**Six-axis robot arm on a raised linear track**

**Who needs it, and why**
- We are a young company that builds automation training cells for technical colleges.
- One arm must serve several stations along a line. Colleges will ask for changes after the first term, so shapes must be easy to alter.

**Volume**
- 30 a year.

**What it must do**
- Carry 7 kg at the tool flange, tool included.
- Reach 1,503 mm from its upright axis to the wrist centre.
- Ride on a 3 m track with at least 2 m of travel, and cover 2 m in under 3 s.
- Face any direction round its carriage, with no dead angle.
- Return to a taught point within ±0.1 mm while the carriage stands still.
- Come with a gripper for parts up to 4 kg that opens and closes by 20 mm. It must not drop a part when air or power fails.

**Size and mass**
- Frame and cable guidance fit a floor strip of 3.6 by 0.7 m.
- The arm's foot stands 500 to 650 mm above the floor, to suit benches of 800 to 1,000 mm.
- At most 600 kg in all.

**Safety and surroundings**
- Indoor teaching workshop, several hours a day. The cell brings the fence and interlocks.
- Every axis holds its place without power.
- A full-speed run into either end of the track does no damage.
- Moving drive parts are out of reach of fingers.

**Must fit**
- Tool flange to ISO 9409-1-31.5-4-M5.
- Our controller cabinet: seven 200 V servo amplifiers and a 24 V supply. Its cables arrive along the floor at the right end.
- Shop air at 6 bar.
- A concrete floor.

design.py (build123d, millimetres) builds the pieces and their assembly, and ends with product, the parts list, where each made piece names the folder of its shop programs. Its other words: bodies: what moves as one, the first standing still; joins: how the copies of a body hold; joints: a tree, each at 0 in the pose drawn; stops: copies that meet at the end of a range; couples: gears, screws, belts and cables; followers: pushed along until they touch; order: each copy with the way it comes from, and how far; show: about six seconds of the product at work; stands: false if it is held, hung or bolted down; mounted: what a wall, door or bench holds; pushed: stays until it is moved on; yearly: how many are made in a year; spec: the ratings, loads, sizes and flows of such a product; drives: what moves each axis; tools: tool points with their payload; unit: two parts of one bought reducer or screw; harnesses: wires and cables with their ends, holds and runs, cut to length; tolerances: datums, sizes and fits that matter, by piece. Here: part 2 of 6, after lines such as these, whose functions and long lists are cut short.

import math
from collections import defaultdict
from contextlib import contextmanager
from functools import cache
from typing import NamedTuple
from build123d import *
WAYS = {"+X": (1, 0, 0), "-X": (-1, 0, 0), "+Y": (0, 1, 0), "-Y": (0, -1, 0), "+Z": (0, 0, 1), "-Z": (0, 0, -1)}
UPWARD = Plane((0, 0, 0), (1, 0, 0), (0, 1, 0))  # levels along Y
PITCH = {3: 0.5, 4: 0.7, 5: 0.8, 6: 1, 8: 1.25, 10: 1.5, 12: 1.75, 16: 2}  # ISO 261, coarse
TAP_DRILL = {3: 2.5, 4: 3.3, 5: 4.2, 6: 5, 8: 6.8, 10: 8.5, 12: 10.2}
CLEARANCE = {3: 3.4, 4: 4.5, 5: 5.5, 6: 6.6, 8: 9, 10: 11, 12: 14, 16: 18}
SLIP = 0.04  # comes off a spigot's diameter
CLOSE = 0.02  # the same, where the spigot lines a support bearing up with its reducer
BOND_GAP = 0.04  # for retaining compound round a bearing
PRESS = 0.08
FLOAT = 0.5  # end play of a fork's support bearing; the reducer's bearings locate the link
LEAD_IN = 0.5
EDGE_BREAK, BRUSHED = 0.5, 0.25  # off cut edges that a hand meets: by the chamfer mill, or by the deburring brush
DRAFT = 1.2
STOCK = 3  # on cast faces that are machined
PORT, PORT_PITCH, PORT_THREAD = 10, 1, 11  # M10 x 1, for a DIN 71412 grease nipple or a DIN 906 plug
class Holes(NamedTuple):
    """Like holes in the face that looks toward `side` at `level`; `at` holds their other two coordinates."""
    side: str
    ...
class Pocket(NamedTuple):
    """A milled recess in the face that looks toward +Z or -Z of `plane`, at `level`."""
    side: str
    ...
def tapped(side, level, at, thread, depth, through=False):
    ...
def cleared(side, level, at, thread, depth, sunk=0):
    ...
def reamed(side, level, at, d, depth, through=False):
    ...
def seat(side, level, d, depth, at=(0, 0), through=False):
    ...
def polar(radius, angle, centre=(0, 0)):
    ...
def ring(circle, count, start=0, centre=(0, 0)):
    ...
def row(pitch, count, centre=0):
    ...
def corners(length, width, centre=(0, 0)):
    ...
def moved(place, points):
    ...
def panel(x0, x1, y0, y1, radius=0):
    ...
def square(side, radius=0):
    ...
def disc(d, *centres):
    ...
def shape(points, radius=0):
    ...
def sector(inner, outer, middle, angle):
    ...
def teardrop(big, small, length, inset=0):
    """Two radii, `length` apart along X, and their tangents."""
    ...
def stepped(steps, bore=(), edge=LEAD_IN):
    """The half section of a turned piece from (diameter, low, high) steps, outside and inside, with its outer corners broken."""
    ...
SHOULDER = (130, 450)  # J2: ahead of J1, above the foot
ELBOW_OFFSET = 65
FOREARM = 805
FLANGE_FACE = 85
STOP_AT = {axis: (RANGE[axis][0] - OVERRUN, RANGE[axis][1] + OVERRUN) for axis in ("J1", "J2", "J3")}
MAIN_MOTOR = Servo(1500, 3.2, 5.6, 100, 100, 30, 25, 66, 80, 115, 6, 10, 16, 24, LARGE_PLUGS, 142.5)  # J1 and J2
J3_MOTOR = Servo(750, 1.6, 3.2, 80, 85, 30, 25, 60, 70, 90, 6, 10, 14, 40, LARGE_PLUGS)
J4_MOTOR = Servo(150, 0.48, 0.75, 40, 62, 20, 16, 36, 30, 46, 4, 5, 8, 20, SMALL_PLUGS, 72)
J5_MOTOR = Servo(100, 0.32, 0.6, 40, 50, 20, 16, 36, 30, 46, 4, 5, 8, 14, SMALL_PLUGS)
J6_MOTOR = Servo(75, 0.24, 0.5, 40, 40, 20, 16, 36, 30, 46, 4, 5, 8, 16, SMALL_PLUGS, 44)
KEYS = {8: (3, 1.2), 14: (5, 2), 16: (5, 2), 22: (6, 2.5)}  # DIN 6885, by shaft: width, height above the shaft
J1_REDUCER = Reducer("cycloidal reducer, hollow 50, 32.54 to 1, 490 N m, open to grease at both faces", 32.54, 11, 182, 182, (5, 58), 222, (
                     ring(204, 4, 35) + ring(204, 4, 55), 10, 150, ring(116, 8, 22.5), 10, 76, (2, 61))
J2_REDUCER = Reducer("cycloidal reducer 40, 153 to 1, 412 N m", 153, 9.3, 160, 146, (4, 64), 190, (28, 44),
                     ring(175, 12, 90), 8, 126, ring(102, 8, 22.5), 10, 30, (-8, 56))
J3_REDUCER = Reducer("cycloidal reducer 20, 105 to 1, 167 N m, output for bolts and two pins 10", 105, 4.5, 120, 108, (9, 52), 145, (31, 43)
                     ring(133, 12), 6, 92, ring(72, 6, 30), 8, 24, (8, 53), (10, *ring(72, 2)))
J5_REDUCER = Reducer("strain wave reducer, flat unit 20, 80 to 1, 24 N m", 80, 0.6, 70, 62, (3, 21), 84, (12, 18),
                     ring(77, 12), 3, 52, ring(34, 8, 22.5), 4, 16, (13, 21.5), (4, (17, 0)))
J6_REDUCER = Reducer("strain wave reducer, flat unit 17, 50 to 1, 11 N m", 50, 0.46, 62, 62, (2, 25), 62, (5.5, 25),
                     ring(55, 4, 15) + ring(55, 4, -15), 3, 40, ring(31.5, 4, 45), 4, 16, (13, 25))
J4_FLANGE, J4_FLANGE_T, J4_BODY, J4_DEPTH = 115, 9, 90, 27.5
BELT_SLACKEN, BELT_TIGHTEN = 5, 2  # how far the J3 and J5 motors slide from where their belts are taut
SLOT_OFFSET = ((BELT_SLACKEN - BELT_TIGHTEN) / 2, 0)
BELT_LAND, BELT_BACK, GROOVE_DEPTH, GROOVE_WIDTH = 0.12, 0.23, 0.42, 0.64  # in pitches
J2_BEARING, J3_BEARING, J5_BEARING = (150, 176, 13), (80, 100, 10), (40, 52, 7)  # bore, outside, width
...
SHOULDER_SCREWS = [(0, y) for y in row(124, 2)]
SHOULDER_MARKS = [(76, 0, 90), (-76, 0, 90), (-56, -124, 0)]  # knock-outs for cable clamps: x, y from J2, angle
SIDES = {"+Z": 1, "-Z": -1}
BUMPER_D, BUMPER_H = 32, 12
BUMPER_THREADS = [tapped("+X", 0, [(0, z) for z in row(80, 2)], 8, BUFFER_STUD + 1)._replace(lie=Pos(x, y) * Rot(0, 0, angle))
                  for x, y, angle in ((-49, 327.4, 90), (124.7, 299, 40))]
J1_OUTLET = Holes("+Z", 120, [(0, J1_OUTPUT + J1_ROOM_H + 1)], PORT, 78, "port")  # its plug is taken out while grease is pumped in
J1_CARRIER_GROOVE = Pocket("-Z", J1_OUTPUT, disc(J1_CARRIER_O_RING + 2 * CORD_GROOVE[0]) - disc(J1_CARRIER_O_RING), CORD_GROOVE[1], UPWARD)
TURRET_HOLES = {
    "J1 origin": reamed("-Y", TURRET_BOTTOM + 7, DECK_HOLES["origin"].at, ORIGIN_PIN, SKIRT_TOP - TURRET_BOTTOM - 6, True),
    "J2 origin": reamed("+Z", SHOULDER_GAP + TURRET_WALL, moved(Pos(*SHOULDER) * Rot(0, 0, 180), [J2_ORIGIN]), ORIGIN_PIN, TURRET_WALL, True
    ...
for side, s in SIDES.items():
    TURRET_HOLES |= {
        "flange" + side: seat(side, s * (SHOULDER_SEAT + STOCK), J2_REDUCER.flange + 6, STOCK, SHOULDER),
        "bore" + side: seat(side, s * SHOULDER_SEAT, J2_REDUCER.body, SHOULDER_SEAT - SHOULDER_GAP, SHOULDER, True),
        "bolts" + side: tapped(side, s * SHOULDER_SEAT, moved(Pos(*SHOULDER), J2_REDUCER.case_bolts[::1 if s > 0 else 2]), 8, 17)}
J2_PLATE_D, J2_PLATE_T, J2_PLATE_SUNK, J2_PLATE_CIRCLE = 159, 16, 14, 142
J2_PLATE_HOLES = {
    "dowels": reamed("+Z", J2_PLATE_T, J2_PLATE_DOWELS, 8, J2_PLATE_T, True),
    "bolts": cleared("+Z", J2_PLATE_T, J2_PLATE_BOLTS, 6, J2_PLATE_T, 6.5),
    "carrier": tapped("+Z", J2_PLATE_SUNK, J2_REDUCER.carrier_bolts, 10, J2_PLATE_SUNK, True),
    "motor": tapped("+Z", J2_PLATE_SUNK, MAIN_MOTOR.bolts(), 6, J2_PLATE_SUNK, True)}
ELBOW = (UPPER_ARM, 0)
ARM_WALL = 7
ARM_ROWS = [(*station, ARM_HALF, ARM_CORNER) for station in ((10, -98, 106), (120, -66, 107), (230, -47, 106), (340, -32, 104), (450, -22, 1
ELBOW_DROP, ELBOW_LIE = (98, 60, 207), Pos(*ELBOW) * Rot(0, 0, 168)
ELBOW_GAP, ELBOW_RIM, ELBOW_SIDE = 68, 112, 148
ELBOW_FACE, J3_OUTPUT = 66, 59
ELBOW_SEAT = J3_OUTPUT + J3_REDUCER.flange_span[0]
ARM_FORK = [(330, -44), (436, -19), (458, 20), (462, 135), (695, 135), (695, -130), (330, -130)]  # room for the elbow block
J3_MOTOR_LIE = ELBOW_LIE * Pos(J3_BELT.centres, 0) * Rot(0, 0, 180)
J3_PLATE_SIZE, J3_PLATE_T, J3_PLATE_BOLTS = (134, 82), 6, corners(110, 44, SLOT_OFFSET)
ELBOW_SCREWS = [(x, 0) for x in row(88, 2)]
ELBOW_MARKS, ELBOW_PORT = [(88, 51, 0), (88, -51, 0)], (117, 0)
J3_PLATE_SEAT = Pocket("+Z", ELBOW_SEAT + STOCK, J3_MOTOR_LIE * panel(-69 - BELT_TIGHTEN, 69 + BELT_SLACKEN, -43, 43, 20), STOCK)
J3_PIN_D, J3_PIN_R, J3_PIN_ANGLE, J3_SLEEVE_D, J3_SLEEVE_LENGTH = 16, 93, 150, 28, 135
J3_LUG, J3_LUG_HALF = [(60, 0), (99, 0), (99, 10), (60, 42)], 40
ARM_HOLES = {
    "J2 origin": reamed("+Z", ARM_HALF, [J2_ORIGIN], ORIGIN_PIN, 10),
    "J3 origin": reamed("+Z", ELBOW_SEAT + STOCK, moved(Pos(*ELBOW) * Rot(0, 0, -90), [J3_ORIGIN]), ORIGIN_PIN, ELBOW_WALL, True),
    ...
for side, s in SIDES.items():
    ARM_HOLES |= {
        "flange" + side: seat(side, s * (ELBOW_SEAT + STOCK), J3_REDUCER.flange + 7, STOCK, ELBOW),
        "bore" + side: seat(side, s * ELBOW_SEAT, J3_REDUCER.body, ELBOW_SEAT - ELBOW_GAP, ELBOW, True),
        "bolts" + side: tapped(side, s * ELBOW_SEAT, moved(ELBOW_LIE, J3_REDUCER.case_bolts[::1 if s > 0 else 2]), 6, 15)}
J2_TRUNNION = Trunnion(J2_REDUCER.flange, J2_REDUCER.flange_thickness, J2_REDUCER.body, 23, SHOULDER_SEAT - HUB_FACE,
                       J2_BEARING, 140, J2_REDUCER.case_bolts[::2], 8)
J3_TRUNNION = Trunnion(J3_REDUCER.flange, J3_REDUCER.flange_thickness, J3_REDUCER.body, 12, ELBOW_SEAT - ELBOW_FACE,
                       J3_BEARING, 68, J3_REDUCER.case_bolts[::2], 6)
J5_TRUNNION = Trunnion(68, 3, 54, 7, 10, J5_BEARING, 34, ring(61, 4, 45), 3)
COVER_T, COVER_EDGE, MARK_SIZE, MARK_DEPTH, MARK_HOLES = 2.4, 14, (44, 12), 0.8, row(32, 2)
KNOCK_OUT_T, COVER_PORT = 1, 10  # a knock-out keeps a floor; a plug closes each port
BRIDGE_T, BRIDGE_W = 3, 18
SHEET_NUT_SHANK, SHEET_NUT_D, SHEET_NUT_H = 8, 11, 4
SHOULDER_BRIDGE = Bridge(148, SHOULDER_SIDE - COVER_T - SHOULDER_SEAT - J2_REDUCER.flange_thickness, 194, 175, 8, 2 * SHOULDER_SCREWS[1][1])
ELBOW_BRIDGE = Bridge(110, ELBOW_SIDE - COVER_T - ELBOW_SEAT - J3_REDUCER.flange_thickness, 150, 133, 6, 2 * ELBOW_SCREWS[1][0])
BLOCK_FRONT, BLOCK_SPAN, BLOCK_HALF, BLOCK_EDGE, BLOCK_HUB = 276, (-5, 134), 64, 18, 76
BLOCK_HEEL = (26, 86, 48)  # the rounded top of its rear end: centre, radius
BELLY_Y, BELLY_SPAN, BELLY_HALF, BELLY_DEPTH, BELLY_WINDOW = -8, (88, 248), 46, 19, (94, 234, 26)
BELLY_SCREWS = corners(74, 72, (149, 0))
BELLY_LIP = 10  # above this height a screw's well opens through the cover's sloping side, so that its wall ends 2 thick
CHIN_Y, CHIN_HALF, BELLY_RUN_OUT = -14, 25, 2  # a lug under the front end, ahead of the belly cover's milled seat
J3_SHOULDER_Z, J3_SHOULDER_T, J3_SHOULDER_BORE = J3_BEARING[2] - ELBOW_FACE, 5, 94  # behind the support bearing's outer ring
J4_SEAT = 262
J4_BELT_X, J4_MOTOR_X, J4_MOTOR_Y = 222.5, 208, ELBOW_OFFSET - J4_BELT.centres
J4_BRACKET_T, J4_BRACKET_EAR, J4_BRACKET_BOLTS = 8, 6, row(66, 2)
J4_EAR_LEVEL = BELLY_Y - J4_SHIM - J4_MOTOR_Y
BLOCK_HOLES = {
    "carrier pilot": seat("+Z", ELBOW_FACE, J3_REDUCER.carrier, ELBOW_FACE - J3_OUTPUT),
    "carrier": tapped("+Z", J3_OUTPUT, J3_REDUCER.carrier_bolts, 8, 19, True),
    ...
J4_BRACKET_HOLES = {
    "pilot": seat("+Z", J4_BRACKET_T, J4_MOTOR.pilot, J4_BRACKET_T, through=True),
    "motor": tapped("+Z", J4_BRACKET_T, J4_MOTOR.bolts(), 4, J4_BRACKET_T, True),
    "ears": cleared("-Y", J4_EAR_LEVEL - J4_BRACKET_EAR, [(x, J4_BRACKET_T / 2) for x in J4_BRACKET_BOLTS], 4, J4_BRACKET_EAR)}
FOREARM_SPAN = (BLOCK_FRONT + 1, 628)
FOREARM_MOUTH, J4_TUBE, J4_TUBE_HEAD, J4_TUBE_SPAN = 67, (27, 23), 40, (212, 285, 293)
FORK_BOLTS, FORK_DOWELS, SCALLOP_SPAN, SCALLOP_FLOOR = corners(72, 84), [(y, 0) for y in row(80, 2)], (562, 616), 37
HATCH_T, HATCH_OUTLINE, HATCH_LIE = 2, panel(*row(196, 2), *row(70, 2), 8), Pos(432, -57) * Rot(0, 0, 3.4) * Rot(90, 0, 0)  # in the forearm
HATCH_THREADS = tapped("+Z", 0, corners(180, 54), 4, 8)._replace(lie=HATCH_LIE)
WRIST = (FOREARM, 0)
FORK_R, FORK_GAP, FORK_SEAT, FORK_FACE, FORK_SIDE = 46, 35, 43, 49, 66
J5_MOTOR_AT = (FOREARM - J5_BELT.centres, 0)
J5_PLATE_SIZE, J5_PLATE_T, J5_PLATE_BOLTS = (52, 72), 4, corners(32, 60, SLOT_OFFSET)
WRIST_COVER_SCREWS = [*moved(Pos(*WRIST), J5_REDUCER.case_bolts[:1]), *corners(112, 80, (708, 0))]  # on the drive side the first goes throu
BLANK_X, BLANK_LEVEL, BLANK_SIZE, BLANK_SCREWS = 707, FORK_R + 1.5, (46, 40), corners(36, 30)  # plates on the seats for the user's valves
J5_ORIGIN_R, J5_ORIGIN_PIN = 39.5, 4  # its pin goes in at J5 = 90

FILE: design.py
FORK_HOLES = {
    "bolts": tapped("-X", FOREARM_SPAN[1], FORK_BOLTS, 5, 15),
    "dowels": Holes("-X", FOREARM_SPAN[1], FORK_DOWELS, 6, 9, "ream"),
    "flange+Z": seat("+Z", FORK_FACE, J5_REDUCER.flange + 1, FORK_FACE - FORK_SEAT, WRIST),
    "bore+Z": seat("+Z", FORK_SEAT, J5_REDUCER.body, FORK_SEAT - FORK_GAP, WRIST, True),
    "bolts+Z": tapped("+Z", FORK_SEAT, moved(Pos(*WRIST), J5_REDUCER.case_bolts), 3, FORK_SEAT - FORK_GAP, True),
    "flange-Z": seat("-Z", -FORK_FACE, J5_TRUNNION.flange + 2, FORK_FACE - FORK_SEAT, WRIST),
    "bore-Z": seat("-Z", -FORK_SEAT, J5_TRUNNION.pilot, FORK_SEAT - FORK_GAP, WRIST, True),
    "bolts-Z": tapped("-Z", -FORK_SEAT, moved(Pos(*WRIST), J5_TRUNNION.bolts), 3, FORK_SEAT - FORK_GAP, True),
    "motor plate": tapped("+Z", FORK_FACE, moved(Pos(*J5_MOTOR_AT), J5_PLATE_BOLTS), 4, 13),
    "post": tapped("+Z", FORK_FACE, [(653, 9)], 6, 9, True),
    "clip": tapped("+Y", FORK_R + 5, [(668, 26)], 5, 10),
    "coil clip": tapped("-Z", -FORK_FACE, [(740, -14.5)], 5, 10),
    "earth": tapped("-Z", -FORK_FACE, [(740, 20)], 5, 10),
    "J5 origin": reamed("-Z", -FORK_FACE, [(FOREARM, -J5_ORIGIN_R)], J5_ORIGIN_PIN, FORK_FACE - FORK_GAP, True),
    **{"blank" + side: tapped(side, s * BLANK_LEVEL, moved(Pos(BLANK_X, 0), BLANK_SCREWS), 3, 7) for side, s in (("+Y", 1), ("-Y", -1))},
    **{"cover" + side: tapped(side, s * FORK_FACE, WRIST_COVER_SCREWS[s > 0:], 3, 8) for side, s in SIDES.items()}}

# ---------------------------------------------------------------- wrist, J6 and hand

WRIST_D, WRIST_SPAN, WRIST_FACE, J5_OUTPUT = 68, (-46, 46), 33, 31
J6_MOTOR_X, NOSE_FLOOR, NOSE_LENGTH = 44, 6, 20
# A tube in the wrist housing reaches out through the trunnion. The J6 leads leave it by a window and are tied to it;
# from there they lie round it like a clock spring, under the cover, and end in a clip on the fork
J5_TUBE, J5_TUBE_HEAD, J5_TUBE_SPAN = (32, 29), 48, (-62, -25.5, -23.5)
J5_TIE_ANGLE, J5_COIL_R, J5_COIL_Z = 150, 18.7, -57
J5_TUBE_WINDOW = Pocket("-Z", J5_TUBE_SPAN[0], SlotArc(CenterArc((0, 0), sum(J5_TUBE) / 4, J5_TIE_ANGLE + 40, 90), 12), 12)
J5_TIE_HOLE = Holes("+X", J5_TUBE[0] / 2, [(0, J5_COIL_Z + 5.5)], 4, 3, through=True, lie=Rot(0, 0, J5_TIE_ANGLE))
J6_OUTPUT = J6_MOTOR_X + NOSE_FLOOR + J6_REDUCER.span[1]
WRIST_HOLES = {
    "pilot": seat("+Z", WRIST_FACE, J5_REDUCER.carrier, WRIST_FACE - J5_OUTPUT),
    "carrier": cleared("+Z", J5_OUTPUT, J5_REDUCER.carrier_bolts, 4, 9),
    "bearing": seat("-Z", -WRIST_FACE, J5_BEARING[1] + BOND_GAP, J5_BEARING[2]),
    "tube": seat("-Z", J5_BEARING[2] - WRIST_FACE, J5_TUBE_HEAD, J5_TUBE_SPAN[2] + WRIST_FACE - J5_BEARING[2]),
    "heads": Holes("-Z", -WRIST_FACE, [(0, 0)], 46, WRIST_FACE + 25, "flat"),
    "dowel": reamed("+Z", J5_OUTPUT, [J5_REDUCER.dowel[1]], J5_REDUCER.dowel[0], 9, True),
    "J5 origin": reamed("-Z", -WRIST_FACE, [(J5_ORIGIN_R, 0)], J5_ORIGIN_PIN, 5),
    "nose": seat("+X", WRIST_SPAN[1], J6_REDUCER.body, WRIST_SPAN[1] - J6_MOTOR_X),
    "nose bolts": tapped("+X", J6_MOTOR_X, J6_REDUCER.case_bolts, 3, 11)}
NOSE_HOLES = {
    "notches": Holes("+Z", NOSE_LENGTH, ring(WRIST_D - 2, 4, -15), 8, 10, "flat"),
    "bolts": cleared("-Z", 0, J6_REDUCER.case_bolts, 3, NOSE_FLOOR),
    "motor": tapped("-Z", 0, J6_MOTOR.bolts(), 4, NOSE_FLOOR, True)}
FLANGE_D, FLANGE_PILOT, FLANGE_CIRCLE = 40, 20, 31.5  # ISO 9409-1-31.5-4-M5
FLANGE_T, FLANGE_DOWEL = FLANGE_FACE - J6_OUTPUT, [polar(FLANGE_CIRCLE / 2, 45)]
FLANGE_POSITION = 0.02  # the zone that holds pilots and dowel hole
FLANGE_FIXING = [polar(FLANGE_CIRCLE / 2 - 1, a) for a in (135, 225, 315)]
J6_REDUCER = J6_REDUCER._replace(carrier_bolts=moved(Rot(180, 0, 0), FLANGE_FIXING), dowel=(5, *moved(Rot(180, 0, 0), FLANGE_DOWEL)))
FLANGE_HOLES = {
    "tool": tapped("+Z", FLANGE_T, ring(FLANGE_CIRCLE, 4), 5, FLANGE_T, True),
    "dowel": Holes("+Z", FLANGE_T, FLANGE_DOWEL, 5, FLANGE_T, "ream", True),
    "bolts": cleared("+Z", FLANGE_T, FLANGE_FIXING, 4, FLANGE_T, 4.5)}
ADAPTER_NECK, ADAPTER_D, ADAPTER_T, ADAPTER_H = 47, 120, 8, 27
GRIPPER_BOLTS = corners(44, 64)
GRIPPER_BODY, GRIPPER_GUIDE, GRIPPER_H = (72, 50, 53), (84, 54), 85
JAW_X, JAW_STROKE, JAW_SIZE = 17, 11, (10, 20, 22)
JAW_FORCE, JAW_SPRING = 160, 70  # N at each jaw: two thirds of a 32 piston at 6 bar, shared; and with no air
FINGER_T, FINGER_W, FINGER_LENGTH = 8, 20, 76
ADAPTER_HOLES = {
    "bolts": cleared("+Z", ADAPTER_H, ring(FLANGE_CIRCLE, 4), 5, ADAPTER_H, 15),
    "gripper": tapped("+Z", ADAPTER_H, GRIPPER_BOLTS, 5, ADAPTER_T, True),
    "clip": tapped("+Z", ADAPTER_H, [(0, 52)], 5, ADAPTER_T, True),
    "dowel": Holes("+Z", ADAPTER_H, FLANGE_DOWEL, 5, ADAPTER_H, "ream", True)}
PAD_LENGTH, PAD_T = 14, 5
PAD_VEES, VEE_ANGLE = (10, 8), 120  # widths of the grooves along and across a finger's pad
FINGER_TIP = FINGER_LENGTH - PAD_LENGTH
FINGER_PROFILE = [(0, 0), (FINGER_T, 0), (FINGER_T, FINGER_TIP), (13, FINGER_TIP), (13, FINGER_LENGTH), (0, FINGER_LENGTH)]
FINGER_HOLES = cleared("+X", FINGER_T, [(y, FINGER_W / 2) for y in (5, 14)], 4, FINGER_T)

# ---------------------------------------------------------------- sheet pieces, faced rims and covers

CARRIAGE_OUTLINE = panel(*CARRIAGE_SPAN, *row(CARRIAGE_W, 2), 5)
DRIVE_PLATE_OUTLINE = panel(*row(DRIVE_PLATE_SIZE[0], 2), *row(DRIVE_PLATE_SIZE[1], 2), 5)
TRAY_ARM_HOLES = {
    "beam": cleared("-Y", 0, [(0, z) for z in TRAY_ARM_BOLTS], 6, TRAY_ARM_T),
    "tray": tapped("+Z", TRAY_ARM_T, [(0, TRAY_Y - TRACK_WIDTH / 2 + y) for _, y in TRAY_BOLTS[:2]], 5, TRAY_ARM_T, True)}
TRAY_HOLES = {
    "arms": cleared("+Z", TRAY_T, TRAY_BOLTS, 5, TRAY_T),
    "fittings": cleared("+Z", TRAY_T, [*moved(Pos(CHAIN_FIXED_X - TRAY_X[1], 0), CHAIN_END_BOLTS), TRAY_CLIP], 5, TRAY_T)}
BRACKET_HOLES = {
    "bolts": cleared("+Z", BRACKET_T, BRACKET_BOLTS, 6, BRACKET_T),
    "chain": tapped("+Z", BRACKET_T, moved(Pos(CHAIN_MOVING_X, TRAY_Y), CHAIN_END_BOLTS), 5, BRACKET_T, True),
    "valve": tapped("+Z", BRACKET_T, moved(Pos(*VALVE_AT), VALVE_BOLTS), 3, BRACKET_T, True),
    "clips": tapped("+Z", BRACKET_T, BRACKET_CLIPS, 5, BRACKET_T, True),
    "posts": tapped("+Z", BRACKET_T, BRACKET_POSTS, 6, BRACKET_T, True)}
PANEL_HOLES = {
    "bolts": cleared("+Z", PANEL_T, PANEL_BOLTS, 4, PANEL_T),
    "grommet": Holes("+Z", PANEL_T, [PANEL_GROMMET], 20, PANEL_T, through=True),
    "board": cleared("+Z", PANEL_T, moved(Pos(*BOARD_AT), BOARD_HOLES), 3, PANEL_T)}
HATCH_HOLES = cleared("+Z", HATCH_T, HATCH_THREADS.at, HATCH_THREADS.d, HATCH_T)
BLANK_OUTLINE, BLANK_HOLES = panel(*row(BLANK_SIZE[0], 2), *row(BLANK_SIZE[1], 2), 4), cleared("+Z", HATCH_T, BLANK_SCREWS, 3, HATCH_T)
SHOULDER_RIMS = [Pocket(side, s * (SHOULDER_RIM + STOCK), SHOULDER_LIE * teardrop(*SHOULDER_DROP, -2), STOCK) for side, s in SIDES.items()]
HUB_FACES = [Pocket(side, s * (HUB_FACE + STOCK), disc(HUB_D), STOCK) for side, s in SIDES.items()]


class Cover(NamedTuple):
    """A formed cheek cover: rim on z = 0, large end about the origin, small end toward +X."""
    drop: tuple
    depth: float
    screws: list
    marks: list
    ports: tuple = ()


COVER_DRAFT, COVER_SPOT, WRIST_COVER_GRIP = 3, 0.4, 11
COVER_SLEEVE = (5.3, 7, COVER_T - COVER_SPOT)  # it takes a cover screw's pull in place of the ABS
ON_SHOULDER_COVER = Rot(0, 0, -SHOULDER_LIE.orientation.Z)
SHOULDER_COVER = Cover(SHOULDER_DROP, SHOULDER_SIDE - SHOULDER_RIM, moved(ON_SHOULDER_COVER, SHOULDER_SCREWS),
                       [(*moved(ON_SHOULDER_COVER, [(x, y)])[0], angle - SHOULDER_LIE.orientation.Z) for x, y, angle in SHOULDER_MARKS])
SHOULDER_CABLE_COVER = SHOULDER_COVER._replace(screws=[(x, -y) for x, y in SHOULDER_COVER.screws], marks=[(x, -y, -angle) for x, y, angle in SHOULDER_COVER.marks])
ELBOW_COVER = Cover(ELBOW_DROP, ELBOW_SIDE - ELBOW_RIM, ELBOW_SCREWS, ELBOW_MARKS, (ELBOW_PORT,))

# ---------------------------------------------------------------- turned sections: (diameter, from, to) outside, then inside

CENTRE_GEAR_SECTION = stepped([(J1_MODULE * (J1_GEAR_TEETH + 2) - 0.1, 0, J1_GEAR_W)],
                              [(J1_SEAL[1], 0, J1_SEAL[2]), (50, J1_SEAL[2], J1_GEAR_W - 2), (J1_REDUCER.shaft, J1_GEAR_W - 2, J1_GEAR_W)], 0.3)
J2_PLATE_SECTION = stepped([(J2_PLATE_D - CLOSE, 0, J2_PLATE_T)],
                           [(MAIN_MOTOR.pilot, 0, 3), (J2_REDUCER.shaft + 4, 3, J2_PLATE_SUNK), (J2_REDUCER.carrier, J2_PLATE_SUNK, J2_PLATE_T)])
J4_TUBE_SECTION = stepped([(J4_TUBE[0], *J4_TUBE_SPAN[:2]), (J4_TUBE_HEAD + PRESS, *J4_TUBE_SPAN[1:])], [(J4_TUBE[1], *J4_TUBE_SPAN[::2])])
J5_TUBE_SECTION = stepped([(J5_TUBE[0], *J5_TUBE_SPAN[:2]), (J5_TUBE_HEAD + PRESS, *J5_TUBE_SPAN[1:])], [(J5_TUBE[1], *J5_TUBE_SPAN[::2])], 0.3)
NOSE_SPIGOT = WRIST_SPAN[1] - J6_MOTOR_X
NOSE_SECTION = stepped([(J6_REDUCER.body - SLIP, 0, NOSE_SPIGOT + 0.2), (WRIST_D, NOSE_SPIGOT + 0.2, NOSE_LENGTH)],
                       [(J6_MOTOR.pilot, 0, NOSE_FLOOR), (J6_REDUCER.body, NOSE_FLOOR, NOSE_LENGTH)])
FLANGE_SPIGOT = 14  # centres it in the J6 output
FLANGE_SECTION = stepped([(FLANGE_SPIGOT - SLIP, -2, 0), (FLANGE_D, 0, FLANGE_T)], [(8, -2, FLANGE_T - 6), (FLANGE_PILOT, FLANGE_T - 6, FLANGE_T)], 0.3)
ADAPTER_SECTION = stepped([(FLANGE_PILOT - SLIP, -4, 0), (ADAPTER_NECK, 0, ADAPTER_H - ADAPTER_T), (ADAPTER_D, ADAPTER_H - ADAPTER_T, ADAPTER_H)],
                          [(12, -4, ADAPTER_H)])

# ---------------------------------------------------------------- modelling steps, used inside BuildPart

CUT, KEEP = Mode.SUBTRACT, Mode.INTERSECT
ALONG_X = Plane.YZ  # a sketch's x and y are Y and Z
FAR = 1000


def slab(outline, low, high, mode=Mode.ADD, plane=Plane.XY, taper=0):
    """Extrudes an outline between two levels of a plane."""
    extrude(plane.offset(low) * outline, amount=high - low, dir=plane.z_dir, taper=taper, mode=mode)


def turned(profile, mode=Mode.ADD, plane=Plane.XY):
    """Revolves (radius, level) points about a plane's normal."""
    revolve(plane.location * (Plane.XZ * shape(profile)), Axis(plane.origin, plane.z_dir), mode=mode)


def drafted(outline, half, edge=0, plane=Plane.XY):
    """A body that has this outline `half` to each side of the parting plane, and swells toward it."""
    wide = Face(outline.face().outer_wire().offset_2d(half * math.tan(math.radians(DRAFT)), Kind.INTERSECTION))
    with BuildPart() as body:
        extrude(wide if wide.normal_at().Z > 0 else -wide, amount=half, taper=DRAFT)
        if edge:
            fillet(body.faces().sort_by(Axis.Z)[-1].edges(), edge)
        mirror(about=Plane.XY)
    return plane.location * body.part


def limb(rows, plane=ALONG_X, ruled=False, draft=DRAFT):
    """A loft through rows (station, low, high, half width, corner), drafted from its middle."""
    sections = []
    for station, low, high, half, corner in rows:
        swell = half * math.tan(math.radians(draft))
        with BuildSketch() as section:
            Polygon((low, -half), (high, -half), (high + swell, 0), (high, half), (low, half), (low - swell, 0), align=None)
            fillet([v for v in section.vertices() if abs(v.Y) > 1], corner)
        sections.append(plane.offset(station) * section.sketch.face())
    with BuildPart() as body:
        loft(sections, ruled=ruled)
    return body.part


def block(outline, low, high, edge=0, plane=Plane.XY):
    """A prism with rounded edges."""
    with BuildPart() as body:
        slab(outline, low, high)
        if edge:
            fillet(body.faces().filter_by(Plane.XY).edges(), edge)
    return plane.location * body.part


def blend(body, radius, edges):
    """Fillets those of the edges that are inside corners."""
    def hollow(edge):
        middle = edge @ 0.5
        normals = [face.normal_at(middle) for face in body.faces() if edge in face.edges()]
        return normals[0].get_angle(normals[-1]) > 12 and body.part.is_inside(middle + (normals[0] - normals[-1]).normalized() * 0.3)

    fillet([edge for edge in edges if hollow(edge)], radius)


def face_off(side, level):
    """Takes away the stock beyond a machined face."""
    beyond = Holes(side, level, [(0, 0)], 0, 0).spots()[0]
    slab(square(4 * FAR), 0, FAR, CUT, Plane(beyond))


def break_edges(body, *sides, size=EDGE_BREAK):
    """Chamfers the outline of the end face on each of these sides."""
    for side in sides:
        end_face = body.faces().sort_by(Axis((0, 0, 0), WAYS[side]))[-1]
        chamfer(end_face.outer_wire().edges(), size)


def hole_profile(holes):
    radius, depth = holes.d / 2, holes.depth
    mouth, floor = [(radius, 0)], [(radius, -depth), (0, -depth)]
    if holes.sink:
        mouth = [(holes.sink[0] / 2, 0), (holes.sink[0] / 2, -holes.sink[1]), (radius, -holes.sink[1])]
    if holes.kind == "seat":
        mouth = [(radius + LEAD_IN, 0), (radius, -LEAD_IN)]
    if holes.kind in ("tap", "ream", "port") and not holes.through:
        pilot, end = pilot_hole(holes)
        depth = PORT_THREAD if holes.kind == "port" else depth
        floor = [(radius, -depth), (pilot / 2, -depth), (pilot / 2, -end), (0, -end - 0.3 * pilot)]
    return [(0, 0), *mouth, *floor]


def pilot_hole(holes):
    """Diameter and depth that are drilled ahead of a tap or reamer."""
    if holes.kind == "tap":
        return TAP_DRILL[holes.d], holes.depth + 2 * PITCH[holes.d]
    if holes.kind == "port":
        return PORT - PORT_PITCH, holes.depth
    return (holes.d - 0.2 if holes.d <= 13 else round(holes.d, 1) - 0.5), holes.depth + 1


def machine(*features):
    """Cuts holes, seats and pockets."""
    for feature in features:
        if isinstance(feature, Pocket):
            slab(feature.outline, *sorted((feature.level, feature.level - SIDES[feature.side] * feature.depth)), CUT, feature.plane)
            continue
        with BuildPart(mode=Mode.PRIVATE) as cutter:
            turned(hole_profile(feature))
        with Locations(*feature.spots()):
            add(cutter.part, mode=CUT)


def strip(points, thickness):
    """The section of a bent sheet along its middle line, with an inside radius of one thickness."""
    with BuildSketch() as section:
        with BuildLine():
            middle = FilletPolyline(*points, radius=1.5 * thickness, mode=Mode.PRIVATE).wire()
            left, right = (middle.offset_2d(thickness / 2, side=s, closed=False) for s in (Side.LEFT, Side.RIGHT))
            add([left, right])
            for end in (left @ 0, left @ 1):
                Line(end, min((right @ 0, right @ 1), key=lambda p: (p - end).length))
        make_face()
    return section.sketch


def slots(points, length, width):
    with BuildSketch() as outline:
        with Locations(*points):
            SlotOverall(length, width)
    return outline.sketch


def key(shaft, play=0.0):
    """A key or, with play, its keyway. DIN 6885 has h9 in JS9: the flanks bear, and only the key's back stands clear."""
    width, height = KEYS[shaft]
    return panel(0, shaft / 2 + height + 5 * play, *row(width, 2))


BACKLASH = 0.08


def gear_outline(module, teeth):
    """Involute teeth of 20 degrees, the first on +X."""
    pitch, pressure = module * teeth / 2, math.radians(20)
    base, root, tip = pitch * math.cos(pressure), pitch - 1.25 * module, pitch + module

    def half(radius):
        roll = math.acos(min(base / radius, 1))
        return math.degrees((math.pi * module / 2 - BACKLASH) / (2 * pitch) + math.tan(pressure) - pressure - math.tan(roll) + roll)

    start = max(base, root)
    radii = (start, (start + tip) / 2, tip)
    edges = []
    for k in range(teeth):
        at, step = 360 * k / teeth, 360 / teeth
        for s in (-1, 1):
            edges.append(Edge.make_three_point_arc(*(polar(r, at + s * half(r)) for r in radii)))
            if root < base:
                edges.append(Edge.make_line(polar(root, at + s * half(base)), polar(base, at + s * half(base))))
        edges.append(Edge.make_three_point_arc(*(polar(tip, at + s * half(tip)) for s in (-1, 0, 1))))
        edges.append(Edge.make_three_point_arc(*(polar(root, at + a) for a in (half(start), step / 2, step - half(start)))))
    return Face(Wire(edges))


# ---------------------------------------------------------------- track: made pieces

def make_foot_plate():
    with BuildPart() as plate:
        slab(FOOT_OUTLINE, 0, PLATE_T)
        break_edges(plate, "+Z")
        machine(ANCHOR_HOLES)
    return plate.part

def make_upright():
    with BuildPart() as plate:
        slab(UPRIGHT_OUTLINE, 0, UPRIGHT_T)
        break_edges(plate, *SIDES)
    return plate.part


def make_gusset():
    with BuildPart() as plate:
        slab(shape(GUSSET), 0, PLATE_T)
    return plate.part


def make_head_plate():
    with BuildPart() as plate:
        slab(HEAD_OUTLINE, 0, PLATE_T)
        break_edges(plate, *SIDES)
        machine(HEAD_HOLES)
    return plate.part


def beam(holes):
    with BuildPart() as tube:
        for inset, mode in ((0, Mode.ADD), (BEAM_WALL, CUT)):
            slab(panel(*row(BEAM_W - 2 * inset, 2), inset, BEAM_H - inset, BEAM_R - inset), *row(BEAM_LENGTH, 2), mode, ALONG_X)
        break_edges(tube, "-X", "+X", size=BRUSHED)
        machine(*holes)
    return tube.part


def make_front_beam():
    return beam(FRONT_BEAM_HOLES + FRONT_TOP_HOLES)


def make_rear_beam():
    return beam(REAR_BEAM_HOLES + REAR_TOP_HOLES)


def make_cross_member():
    with BuildPart() as tube:
        slab(square(CROSS_SIDE, CROSS_R), *row(CROSS_LENGTH, 2))
        slab(square(CROSS_SIDE - 2 * CROSS_WALL, CROSS_R - CROSS_WALL), *row(CROSS_LENGTH, 2), CUT)
    return tube.part


def make_beam_cap():
    with BuildPart() as cap:
        slab(panel(*row(BEAM_W - 2 * CAP_T, 2), *row(BEAM_H - 2 * CAP_T, 2), BEAM_R - CAP_T), 0, CAP_T)
    return cap.part


def make_rating_plate():
    with BuildPart() as plate:
        slab(RATING_OUTLINE, 0, RATING_T)
        machine(RATING_HOLES)
    return plate.part


def rail_seat(holes):
    with BuildPart() as flat:
        slab(panel(*row(SEAT_LENGTH, 2), *row(SEAT_W, 2)), 0, SEAT_T)
        slab(RIB_OUTLINE, SEAT_T, SEAT_T + RIB_H)
        machine(*holes.values())
    return flat.part


def make_front_rail_seat():
    return rail_seat(FRONT_SEAT_HOLES)


def make_rear_rail_seat():
    return rail_seat(REAR_SEAT_HOLES)


def make_stop_bar():
    with BuildPart() as bar:
        slab(panel(*row(STOP_T, 2), *row(STOP_LENGTH, 2)), 0, STOP_H)
        chamfer(bar.edges(), BRUSHED)
        machine(*STOP_HOLES.values())
    return bar.part


def make_switch_dog():
    with BuildPart() as dog:
        Box(*DOG_SIZE, align=(Align.CENTER, Align.CENTER, Align.MIN))
        machine(DOG_BOLTS)
    return dog.part


def make_tray_arm():
    with BuildPart() as arm:
        slab(strip(TRAY_ARM_LINE, TRAY_ARM_T), *row(TRAY_ARM_W, 2), plane=ALONG_X)
        machine(*TRAY_ARM_HOLES.values())
    return arm.part


def make_chain_tray():
    with BuildPart() as tray:
        slab(strip(TRAY_LINE, TRAY_T), *row(TRAY_LENGTH, 2), plane=ALONG_X)
        cut_faces = tray.faces().filter_by(Axis.X) + tray.faces().group_by(Axis.Z)[-1]
        chamfer([edge for edge in cut_faces.edges() if not math.isclose(edge.length, TRAY_T, abs_tol=CLOSE)], BRUSHED)
        machine(*TRAY_HOLES.values())
    return tray.part


def make_carriage_plate():
    with BuildPart() as plate:
        slab(CARRIAGE_OUTLINE, 0, CARRIAGE_T)
        break_edges(plate, *SIDES)
        slab(disc(PINION_WAY, DRIVE_AT), 0, CARRIAGE_T, CUT)
        machine(*CARRIAGE_HOLES.values())
    return plate.part


def make_drive_plate():
    with BuildPart() as plate:
        slab(DRIVE_PLATE_OUTLINE, 0, PLATE_T)
        machine(*DRIVE_PLATE_HOLES.values())
    return plate.part


def make_pinion_guard():
    """A cup under the carriage plate, which passes rack and beam too closely for a finger."""
    rack, beam_side, beam_top = PINION_R - RACK_MODULE, BEAM_Y - BEAM_W / 2 - DRIVE_AT[1], -BLOCK_H - SEAT_T
    with BuildPart() as guard:
        slab(disc(GUARD_D), -GUARD_DEPTH, 0)
        fillet(guard.edges().sort_by(Axis.Z)[0], GUARD_WALL)
        slab(panel(*row(GUARD_D + 38, 2), *row(GUARD_D + 6, 2), 12), -GUARD_FLANGE, 0)
        slab(disc(GUARD_D - 2 * GUARD_WALL), GUARD_WALL - GUARD_DEPTH, 0, CUT)
        slab(panel(-FAR, FAR, rack - GUARD_GAP, FAR), -GUARD_DEPTH, -GUARD_FLANGE, CUT)
        slab(panel(-FAR, FAR, beam_side - GUARD_GAP, FAR), -GUARD_DEPTH, beam_top + GUARD_GAP, CUT)
        machine(cleared("+Z", 0, GUARD_BOLTS, 5, GUARD_FLANGE))
    return guard.part


def make_chain_bracket():
    with BuildPart() as plate:
        slab(BRACKET_OUTLINE, 0, BRACKET_T)
        slab(BRACKET_WINDOW, 0, BRACKET_T, CUT)  # the cables rise here, and a tie goes round the chain's end
        machine(*BRACKET_HOLES.values())
    return plate.part


def pinion_section(module, teeth, width, bore, *hub):
    return stepped([*hub, (module * (teeth + 2) - 0.1, 0, width)], [(bore, hub[0][1] if hub else 0, width)])


def pinion(module, teeth, width, shaft, *hub):
    with BuildPart() as gear:
        turned(pinion_section(module, teeth, width, shaft, *hub))
        slab(disc(module * (teeth + 4)) - gear_outline(module, teeth), 0, width, CUT)
        slab(key(shaft, SLIP), -width, width, CUT)
    return gear.part


def make_track_pinion():
    return pinion(RACK_MODULE, PINION_TEETH, PINION_W, GEARBOX_SHAFT)


# ---------------------------------------------------------------- base: made pieces

def shelf_section(width, top):
    half = [(width / 2 - SHELF_BLEND, SHELF_SPAN[0] - SHELF_BLEND), (width / 2, SHELF_SPAN[0]), (width / 2, top)]
    return half + [(-x, z) for x, z in reversed(half)]


@cache
def base_skin():
    """As cast, parted on the XZ plane."""
    with BuildPart() as shelf:
        add(drafted(shape(shelf_section(SHELF_LENGTH, BASE_TOP + STOCK)), BASE_D / 2 + 1, plane=Plane.XZ))
        slab(shape(shelf_section(BASE_D + 4, FAR)), -FAR, FAR, KEEP, ALONG_X)
        turned([(0, SHELF_SPAN[0] - SHELF_BLEND), *shelf_section(SHELF_D, FAR)[:3], (0, FAR)], KEEP)
    with BuildPart() as skin:
        add(drafted(panel(*row(FOOT_SIDE - 4, 2), 0.5 - STOCK, FOOT_T), FOOT_SIDE / 2, plane=Plane.XZ))
        slab(Rot(0, 0, 45) * square(FOOT_SIDE + 100), -FAR, FAR, KEEP)
        turned([(0, 0), (BASE_D / 2 + 4, 0), (BASE_D / 2 + 4, FOOT_T + 4), (BASE_D / 2, FOOT_T + 12), (BASE_D / 2, BASE_TOP + STOCK - 1), (0, BASE_TOP + STOCK - 1)])
        add(drafted(panel(BASE_BACK - STOCK, 0, -STOCK, BASE_TOP + STOCK), BASE_BACK_W / 2, plane=Plane.XZ))
        add(shelf.part)
        blend(skin, 6, [edge for edge in skin.edges().filter_by(Axis.Z) if edge.length > 100])
    return skin.part


@cache
def base_core():
    """The room for the J1 motor and the well under it, with prints above, below and behind."""
    y0, y1, z0, z1 = BASE_WINDOW
    with BuildPart() as core:
        add(block(disc(BASE_D - 2 * BASE_WALL), FOOT_T, BASE_TOP + 40, 6))
        add(block(panel(BASE_BACK + BASE_WALL, 0, *row(BASE_BACK_W - 2 * BASE_WALL, 2), 12), FOOT_T, BASE_TOP + 40, 6))
        add(block(disc(J1_WELL_D, J1_WELL_AT), J1_WELL_FLOOR, FOOT_T + 5, J1_WELL_EDGE))
        slab(disc(100), -35, FOOT_T + 5)
        add(drafted(panel(BASE_BACK - 40, BASE_BACK + 30, z0, z1), y1, plane=Plane.XZ))
    return core.part


def make_base():
    with BuildPart() as base:
        add(base_skin())
        add(base_core(), mode=CUT)
        for side, level in (("-Z", 0), ("+Z", BASE_TOP), ("-X", BASE_BACK)):
            face_off(side, level)
        machine(*BASE_HOLES.values(), *DATUM_PADS)
    return base.part


def make_j1_well_liner():
    with BuildPart() as liner:
        slab(J1_LINER_OUTLINE, 0, J1_LINER_T)
    return liner.part


@cache
def deck_skin():
    """As cast, parted at its underside."""
    with BuildSketch() as shelf:
        Circle(SHELF_D / 2)
        Rectangle(SHELF_LENGTH + 2, BASE_D + 2, mode=KEEP)
        add(panel(BASE_BACK - STOCK, 0, *row(BASE_BACK_W, 2), 3))
    with BuildPart() as skin:
        slab(shelf.sketch, BASE_TOP - STOCK, SHELF_SPAN[1], taper=DRAFT)
        slab(disc(BASE_D + 1), BASE_TOP - STOCK, DECK_TOP + STOCK, taper=DRAFT)
        blend(skin, 3, skin.edges())
    return skin.part


def make_base_deck():
    with BuildPart() as deck:
        add(deck_skin())
        face_off("-Z", BASE_TOP)
        face_off("+Z", DECK_TOP)
        face_off("-X", BASE_BACK)
        break_edges(deck, "+Z")
        machine(*DECK_HOLES.values(), *DECK_GROOVES.values(), J1_INLET)
    return deck.part


def j1_dog_outline(outer=J1_GROOVE_R + J1_GROOVE_W / 2 - J1_DOG_PLAY):
    return Pos(-J1_GROOVE_R, 0) * sector(J1_GROOVE_R - J1_GROOVE_W / 2 + J1_DOG_PLAY, outer, 0, J1_DOG_ANGLE)


def make_j1_stop_dog():
    with BuildPart() as dog:
        slab(j1_dog_outline(), 0, J1_DOG_FOOT)
        slab(j1_dog_outline(J1_DOG_HEAD[0]), J1_DOG_FOOT, J1_DOG_HEAD[1])
    return dog.part


def make_j1_pinion():
    with BuildPart() as gear:
        add(pinion(J1_MODULE, J1_PINION_TEETH, J1_PINION_W, MAIN_MOTOR.shaft, J1_PINION_HUB))
        machine(J1_PINION_SCREW)
    return gear.part


def make_j1_centre_gear():
    with BuildPart() as gear:
        turned(CENTRE_GEAR_SECTION)
        slab(gear_outline(J1_MODULE, J1_GEAR_TEETH), 0, J1_GEAR_W, KEEP)
        machine(CENTRE_GEAR_BOLTS)
    return gear.part


def j1_tube_section(track=J1_TUBE[0]):
    """A cone on its end leads the seals' lips on."""
    start, end = J1_TUBE_TRACK
    return stepped([(J1_TUBE[0] + 6, -3, 0), (J1_TUBE_SEAT + PRESS, 0, start), (track, start, end), (J1_TUBE[0] - 2.5, end + 4)], [(J1_TUBE[1], -3, end + 4)], 0.4)


def make_j1_cable_tube():
    with BuildPart() as tube:
        turned(j1_tube_section())
    return tube.part


def make_connector_panel():
    with BuildPart() as plate:
        slab(PANEL_OUTLINE, 0, PANEL_T)
        for cutout in SOCKET_CUTOUTS:
            slab(cutout, 0, PANEL_T, CUT)
        machine(*PANEL_HOLES.values())
    return plate.part


def box_body(inset, low):
    """The connector box, or the room in it: drawn along +Z, with a sloping top."""
    (_, bottom), (_, top), knee, brow, _ = BOX_PROFILE
    drop = inset * math.hypot(1, (knee[1] - brow[1]) / (brow[0] - knee[0]))
    with BuildPart() as body:
        slab(panel(*row(BOX_W - 2 * inset, 2), bottom + inset, top - inset), low, BOX_DEPTH - inset, taper=1.5)
        slope = [(knee[1] + t * (brow[1] - knee[1]) - drop, knee[0] + t * (brow[0] - knee[0])) for t in (-0.2, 1.2)]
        slab(shape([*slope, (slope[0][0], slope[1][1])]), -FAR, FAR, CUT, ALONG_X)
        fillet([e for e in body.edges() if e.center().Z > low + 1], 9 - inset)
    return body.part


@cache
def box_skin():
    """As cast, parted at its rim, with a flute for each screw."""
    with BuildPart() as skin:
        add(box_body(0, -STOCK))
        for y, z in BOX_BOLTS:
            slab(panel(y * 0.94, y * 1.3, *BOX_FLUTES[z], 5), BOX_LUG, BOX_DEPTH + 1, CUT, taper=-1.5)
    return skin.part


@cache
def box_core():
    with BuildPart() as core:
        add(box_body(BOX_WALL, BOX_FLANGE_T))
        for y, z in BOX_BOLTS:
            low, high = BOX_FLUTES[z]
            slab(panel(y * 0.89, y * 1.3, low - BOX_WALL, high + BOX_WALL, 9), -STOCK - 1, BOX_DEPTH, CUT, taper=-1.5)
        slab(BOX_MOUTH, -STOCK, BOX_FLANGE_T)
        extrude(Pos(0, 0, -STOCK) * panel(-70, 70, 40, 170, 10), amount=25, dir=(0, 0, -1), taper=3)
    return core.part


def make_connector_box():
    with BuildPart() as box:
        add(box_skin())
        add(box_core(), mode=CUT)
        face_off("-Z", 0)
        machine(GASKET_SEAT, *BOX_HOLES.values())
    return box.part


def gasket_outline():
    with BuildSketch() as outline:
        offset(GASKET_SEAT.outline, -0.5)
        add(BOX_MOUTH, mode=CUT)
    return outline.sketch


def make_box_gasket():
    """Drawn free: it is squeezed by a third."""
    with BuildPart() as gasket:
        slab(gasket_outline(), 0, GASKET_T)
    return gasket.part


def make_battery_board():
    with BuildPart() as board:
        Box(*BOARD_SIZE, BOARD_T, align=(Align.CENTER, Align.CENTER, Align.MIN))
        machine(Holes("+Z", BOARD_T, BOARD_HOLES, 3.2, BOARD_T), Holes("+Z", BOARD_T, HOLDER_HOLES, 2.6, BOARD_T))
    return board.part


# ---------------------------------------------------------------- turret and upper arm: made pieces

@cache
def turret_skin():
    radius = BASE_D / 2
    with BuildPart() as skin:
        add(limb(HUMP, UPWARD, draft=2))
        add(drafted(shape(TURRET_WEB, 4), SHOULDER_GAP + 12, 3))
        add(drafted(SHOULDER_LIE * teardrop(*SHOULDER_DROP), SHOULDER_RIM + STOCK))
        fillet(skin.edges(Select.NEW), 5)
        turned([(0, TURRET_BOTTOM - 2 * STOCK), (radius, TURRET_BOTTOM - STOCK), (radius, SKIRT_TOP - 3), (radius - 4, SKIRT_TOP + 1), (0, SKIRT_TOP + 40)], plane=UPWARD)
        add(drafted(panel(-56, 52, TURRET_BOTTOM + 5, SKIRT_TOP + 2, 4), LIFTING_PAD, 3))  # pads for the lifting brackets
        add(drafted(panel(-172, -120, TURRET_BOTTOM + 8, SKIRT_TOP, 4), 20, 3))  # tail lug
    return skin.part


@cache
def turret_core():
    """The room over the J1 reducer, the cable way above it, and the two cheeks with their prints."""
    inner, neck = SHOULDER_LIE * teardrop(*SHOULDER_DROP, TURRET_WALL), J1_TURRET_SEAL[1] / 2 - STOCK
    with BuildSketch() as well:
        add(inner)
        add(disc(J2_REDUCER.flange + 24, SHOULDER), mode=CUT)
        fillet([v for v in well.vertices() if (Vector(v) - Vector(SHOULDER)).length < J2_REDUCER.flange / 2 + 13], 8)
    with BuildPart() as heel:
        add(limb([(y, rear + 14, front, half - 10, corner - 10) for y, rear, front, half, corner in HUMP], UPWARD))
        slab(panel(-FAR, -14, 286, 326), -FAR, FAR, KEEP)
    with BuildPart() as core:
        slab(inner, SHOULDER_SEAT + STOCK, SHOULDER_RIM + 30, taper=DRAFT)
        slab(well.sketch, SHOULDER_GAP + TURRET_WALL, SHOULDER_SEAT + STOCK)
        slab(disc(22, *TURRET_HOLES["post"].at), SHOULDER_GAP, -TURRET_HOLES["post spot"].level, CUT)
        slab(disc(J2_REDUCER.body - 2 * STOCK, SHOULDER), SHOULDER_GAP, SHOULDER_RIM)
        mirror(about=Plane.XY)
        turned([(0, TURRET_BOTTOM - 40), (132, TURRET_BOTTOM - 35), (132, 240), (97, J1_OUTPUT - STOCK), (neck, J1_OUTPUT - STOCK), (neck, 300), (0, 300)], plane=UPWARD)
        add(block(shape(TURRET_ROOM, 7), -70, 70, 5))
        add(heel.part)
        slab(panel(16, 96, 291, 325, 12), -SHOULDER_SEAT, SHOULDER_SEAT)
        slab(disc(22), TURRET_HOLES["J1 post spot"].level - TURRET_ROOM[-1][1], 0, CUT, Plane(*TURRET_HOLES["J1 post spot"].spots()))
        slab(sector(*J1_LUG_SPAN, 0, J1_LUG_ANGLE), TURRET_BOTTOM - STOCK, J1_OUTPUT, CUT, UPWARD)
        for spot in BUMPER_THREADS[0].spots():  # bosses under the rear bumpers
            slab(disc(BUMPER_D + 14), -BUFFER_STUD - TURRET_WALL, TURRET_WALL, CUT, Plane(spot))
    return core.part


def turret_fork_core():
    with BuildPart() as core:
        add(drafted(shape(TURRET_FORK, 6), SHOULDER_GAP))
        for spot in (spot for pair in BUMPER_THREADS for spot in pair.spots()):  # seats, with room for the bumpers to bulge
            slab(disc(BUMPER_D + 5), 0, 2 * BUMPER_H, plane=Plane(spot))
    return core.part


def make_turret():
    with BuildPart() as turret:
        add(turret_skin())
        add(turret_core(), mode=CUT)
        add(turret_fork_core(), mode=CUT)
        face_off("-Y", TURRET_BOTTOM)
        machine(*SHOULDER_RIMS, *TURRET_HOLES.values(), *BUMPER_THREADS, J1_CARRIER_GROOVE, J1_OUTLET)
    return turret.part


@cache
def upper_arm_skin():
    with BuildPart() as skin:
        add(Rot(0, 0, 180) * drafted(disc(HUB_D - 4), HUB_FACE + STOCK, 6))
        add(limb(ARM_ROWS))
        add(drafted(ELBOW_LIE * teardrop(*ELBOW_DROP), ELBOW_RIM + STOCK))
        blend(skin, 10, skin.edges())
    return skin.part


@cache
def upper_arm_core():
    """The rooms of hub, shank and cheeks, with their prints."""
    shank = [(x - 20 * (x > 400), low + ARM_WALL + 8 * (x > 400), high - ARM_WALL, half - ARM_WALL - 1, corner - 5) for x, low, high, half, corner in ARM_ROWS[1:]]
    with BuildPart() as core:
        slab(ELBOW_LIE * teardrop(*ELBOW_DROP, ARM_WALL), ELBOW_SEAT + STOCK, ELBOW_RIM + 30, taper=DRAFT)
        slab(disc(J3_REDUCER.body - 2 * STOCK, ELBOW), ELBOW_GAP, ELBOW_RIM)
        mirror(about=Plane.XY)
        slab(disc(169), 0, HUB_FACE + 35, plane=-Plane.XY, taper=DRAFT)
        slab(square(MAIN_MOTOR.side + 10, 6), 0, HUB_FACE + 35, taper=DRAFT)
        add(block(disc(HUB_D - 24), -56, 44, 10))
        add(block(panel(40, 135, -50, 90, 12), -50, 40, 8))
        add(limb(shank))
        slab(J3_MOTOR_LIE * panel(-43 - BELT_TIGHTEN, 42 + BELT_SLACKEN, -43, 43, 6), -ELBOW_RIM, ELBOW_RIM)
    return core.part


def upper_arm_fork_core():
    return drafted(shape(ARM_FORK, 25), ELBOW_GAP)


def make_upper_arm():
    with BuildPart() as arm:
        add(upper_arm_skin())
        add(upper_arm_core(), mode=CUT)
        add(upper_arm_fork_core(), mode=CUT)
        for side, s in SIDES.items():
            face_off(side, s * ELBOW_RIM)
        machine(*HUB_FACES, J3_PLATE_SEAT, *ARM_HOLES.values())
    return arm.part


def make_j2_motor_plate():
    with BuildPart() as plate:
        turned(J2_PLATE_SECTION)
        machine(*J2_PLATE_HOLES.values())
    return plate.part


def motor_plate_outline(size, thickness, bolts, motor):
    """Slotted, so that the belt can be tensioned."""
    with BuildSketch() as outline:
        RectangleRounded(*size, size[0] // 7)
        add(disc(motor.pilot + 0.3), mode=CUT)
        add(slots(moved(Pos(*SLOT_OFFSET).inverse(), bolts), CLEARANCE[motor.screw] + BELT_SLACKEN + BELT_TIGHTEN, CLEARANCE[motor.screw]), mode=CUT)
    return outline.sketch


def sliding_plate(size, thickness, bolts, motor):
    with BuildPart() as plate:
        slab(motor_plate_outline(size, thickness, bolts, motor), 0, thickness)
        machine(motor_threads(motor, thickness))
    return plate.part


def motor_threads(motor, thickness):
    return tapped("+Z", thickness, motor.bolts(), motor.screw, thickness, True)

def make_j3_motor_plate():
    return sliding_plate(J3_PLATE_SIZE, J3_PLATE_T, J3_PLATE_BOLTS, J3_MOTOR)


def make_j5_motor_plate():
    return sliding_plate(J5_PLATE_SIZE, J5_PLATE_T, J5_PLATE_BOLTS, J5_MOTOR)


def trunnion_section(t):
    journal, _, width = t.bearing
    start, end = t.shoulder - FLOAT, t.shoulder + width
    return stepped([(t.flange, -t.thickness, 0), (t.pilot - CLOSE, 0, t.pilot_length), (journal + 4, t.pilot_length, start), (journal - SLIP, start, end)],
                   [(t.bore, -t.thickness, end)])


def trunnion(t):
    with BuildPart() as axle:
        turned(trunnion_section(t))
        machine(t.holes)
    return axle.part


def make_j2_trunnion():
    return trunnion(J2_TRUNNION)


def make_j3_trunnion():
    return trunnion(J3_TRUNNION)


def make_j5_trunnion():
    return trunnion(J5_TRUNNION)


def bridge_line(b):
    leg, low, high = (b.span + BRIDGE_T) / 2, BRIDGE_T / 2, b.height - BRIDGE_T / 2
    return [(-b.length / 2, low), (-leg, low), (-leg, high), (leg, high), (leg, low), (b.length / 2, low)]


def bridge_holes(b):
    return [cleared("+Z", BRIDGE_T, [(0, y) for y in row(b.feet, 2)], b.screw, BRIDGE_T),
            Holes("+Z", b.height, [(0, y) for y in row(b.cover_screws, 2)], SHEET_NUT_SHANK, BRIDGE_T, "ream", True)]


def bridge(b):
    with BuildPart() as hat:
        slab(strip(bridge_line(b), BRIDGE_T), *row(BRIDGE_W, 2), plane=ALONG_X)
        machine(*bridge_holes(b))
    return hat.part


def make_shoulder_bridge():
    return bridge(SHOULDER_BRIDGE)


def make_elbow_bridge():
    return bridge(ELBOW_BRIDGE)


def cover_form(cover, inset=0, below=0):
    """A cheek cover as a solid, or the tool inside it."""
    with BuildPart() as form:
        slab(teardrop(*cover.drop, inset - below * math.tan(math.radians(COVER_DRAFT))), -below, cover.depth - inset, taper=COVER_DRAFT)
        fillet(form.faces().sort_by(Axis.Z)[-1].edges(), COVER_EDGE - inset)
    return form.part


def cover_features(cover):
    marks = [Pos(x, y) * Rot(0, 0, angle) for x, y, angle in cover.marks]
    return [*(Pocket("+Z", cover.depth, mark * slots([(0, 0)], *MARK_SIZE), MARK_DEPTH) for mark in marks),
            Holes("+Z", cover.depth, [p for mark in marks for p in moved(mark, [(x, 0) for x in MARK_HOLES])], 3.4, COVER_T - KNOCK_OUT_T, "flat"),
            Holes("+Z", cover.depth, cover.screws, COVER_SLEEVE[1] + 0.2, COVER_T, through=True, sink=(11, COVER_SPOT)),
            *(Holes("+Z", cover.depth, [port], COVER_PORT, COVER_T, through=True) for port in cover.ports)]


def cheek_cover(cover):
    with BuildPart() as shell:
        add(cover_form(cover))
        add(cover_form(cover, COVER_T, 1), mode=CUT)
        machine(*cover_features(cover))
    return shell.part


def make_shoulder_drive_cover():
    return cheek_cover(SHOULDER_COVER)


def make_shoulder_cable_cover():
    return cheek_cover(SHOULDER_CABLE_COVER)


def make_elbow_cover():
    return cheek_cover(ELBOW_COVER)


# ---------------------------------------------------------------- elbow block, forearm and wrist: made pieces

def block_outline(inset, front):
    x, y, radius = BLOCK_HEEL
    with BuildSketch() as outline:
        add(Rot(0, 0, math.degrees(math.atan2(y, x))) * teardrop(BLOCK_HUB, radius, math.hypot(x, y), inset))
        add(panel(x, front, BLOCK_SPAN[0] + inset, BLOCK_SPAN[1] - inset))
        fillet(outline.vertices().sort_by_distance((BLOCK_HUB, BLOCK_SPAN[0]))[0], 10)
        fillet(outline.vertices().group_by(Axis.X)[-1], BLOCK_EDGE + 3 - 2 * inset)
    return outline.sketch


def clip_pad(holes):
    """A pad across the parting line, which is faced for a conduit clip."""
    (x, z), = holes.at
    return drafted(panel(x - 9, x + 9, holes.level - 10, holes.level + STOCK - 1, 2), abs(z) + 10)


@cache
def elbow_block_skin():
    with BuildPart() as skin:
        add(drafted(block_outline(0, BLOCK_FRONT + 30), BLOCK_HALF, BLOCK_EDGE))
        add(drafted(panel(-FAR, BLOCK_FRONT + STOCK, -FAR, FAR), BLOCK_HALF + 5), mode=KEEP)
        add(drafted(disc(112), ELBOW_FACE + STOCK))
        add(drafted(panel(*BELLY_SPAN, BELLY_Y - STOCK + 1, 10, 1), BELLY_HALF + 1))
        add(drafted(panel(BELLY_SPAN[1] + BELLY_RUN_OUT + 1, BLOCK_FRONT + STOCK - 1, CHIN_Y, 10, 1), CHIN_HALF))
        add([clip_pad(BLOCK_HOLES[name]) for name in ("guide", "fitting")])
        touch = math.degrees(math.asin((J3_SLEEVE_D / 2 + J3_LUG_HALF * math.tan(math.radians(DRAFT))) / J3_PIN_R))
        for s, stop in zip((-1, 1), STOP_AT["J3"]):
            add(drafted(Rot(0, 0, J3_PIN_ANGLE + stop + s * touch) * shape([(x, s * y) for x, y in J3_LUG], 3), J3_LUG_HALF, 2))
    return skin.part


@cache
def elbow_block_core():
    rear, front, half = BELLY_WINDOW
    with BuildPart() as core:
        add(block(block_outline(ARM_WALL, J4_SEAT - 12), ARM_WALL - BLOCK_HALF, BLOCK_HALF - ARM_WALL, 6))
        turned([(0, J3_OUTPUT - 19), (46, J3_OUTPUT - 19), (58, BLOCK_HALF), (0, BLOCK_HALF)], CUT)  # boss for the J3 carrier
        turned([(0, J3_SHOULDER_Z + J3_SHOULDER_T), (54, J3_SHOULDER_Z + J3_SHOULDER_T), (60, -BLOCK_HALF), (0, -BLOCK_HALF)], CUT)  # boss for the J3 bearing
        slab(disc(90), 0, ELBOW_FACE + 35, plane=-Plane.XY, taper=DRAFT)
        slab(disc(J4_BODY - 2 * STOCK, (ELBOW_OFFSET, 0)), J4_MOTOR_X, BLOCK_FRONT + 40, plane=ALONG_X)
        add(drafted(panel(rear, front, BELLY_Y - 35, 20), half))
    return core.part


def make_elbow_block():
    with BuildPart() as elbow:
        add(elbow_block_skin())
        add(elbow_block_core(), mode=CUT)
        for side, level in (("+Z", ELBOW_FACE), ("-Z", -ELBOW_FACE), ("+X", BLOCK_FRONT), ("+Y", BLOCK_HOLES["guide"].level)):
            face_off(side, level)
        slab(panel(BELLY_SPAN[0] - BELLY_RUN_OUT, BELLY_SPAN[1] + BELLY_RUN_OUT, BELLY_Y - 10, BELLY_Y), -FAR, FAR, CUT)
        break_edges(elbow, "+X")
        machine(*BLOCK_HOLES.values())
    return elbow.part


def make_belly_cover():
    """Drawn with its rim on z = 0; X and Y are the elbow block's X and Z."""
    rear, front = BELLY_SPAN
    with BuildPart() as cover:
        for inset, mode in ((0, Mode.ADD), (2.5, CUT)):
            rim = panel(rear + inset, front - inset, inset - BELLY_HALF, BELLY_HALF - inset, 10 - inset)
            crown = panel(rear + 8 + inset, front - 14 - inset, inset + 7 - BELLY_HALF, BELLY_HALF - 7 - inset, 14 - inset)
            with BuildPart(mode=mode) as dome:
                loft([rim.face(), Pos(0, 0, BELLY_DEPTH - inset) * crown.face()])
                fillet(dome.faces().sort_by(Axis.Z)[-1].edges(), 7 - inset)
                if inset:
                    slab(disc(13, *BELLY_SCREWS), 0, BELLY_DEPTH, CUT)
        wells = cleared("+Z", BELLY_DEPTH, BELLY_SCREWS, 4, BELLY_DEPTH, BELLY_DEPTH - 4)
        machine(wells)
        for x, y in BELLY_SCREWS:
            slab(panel(*row(wells.sink[0], 2, x), y, math.copysign(BELLY_HALF, y)), BELLY_LIP, BELLY_DEPTH, CUT)
    return cover.part


def j4_bracket_outline():
    with BuildSketch() as outline:
        add(square(J4_MOTOR.side + 2))
        add(panel(J4_BRACKET_BOLTS[0] - 5, J4_BRACKET_BOLTS[1] + 5, J4_EAR_LEVEL - J4_BRACKET_EAR, J4_EAR_LEVEL))
        fillet(outline.vertices().sort_by_distance((0, 0))[4:], 1.5)
        fillet(outline.vertices().sort_by_distance((0, 0))[:4], 2.8)
    return outline.sketch


def make_j4_motor_bracket():
    with BuildPart() as bracket:
        slab(j4_bracket_outline(), 0, J4_BRACKET_T)
        machine(*J4_BRACKET_HOLES.values())
    return bracket.part


def pulley_tip(belt, teeth):
    return belt.radius(teeth) - BELT_LAND * belt.pitch
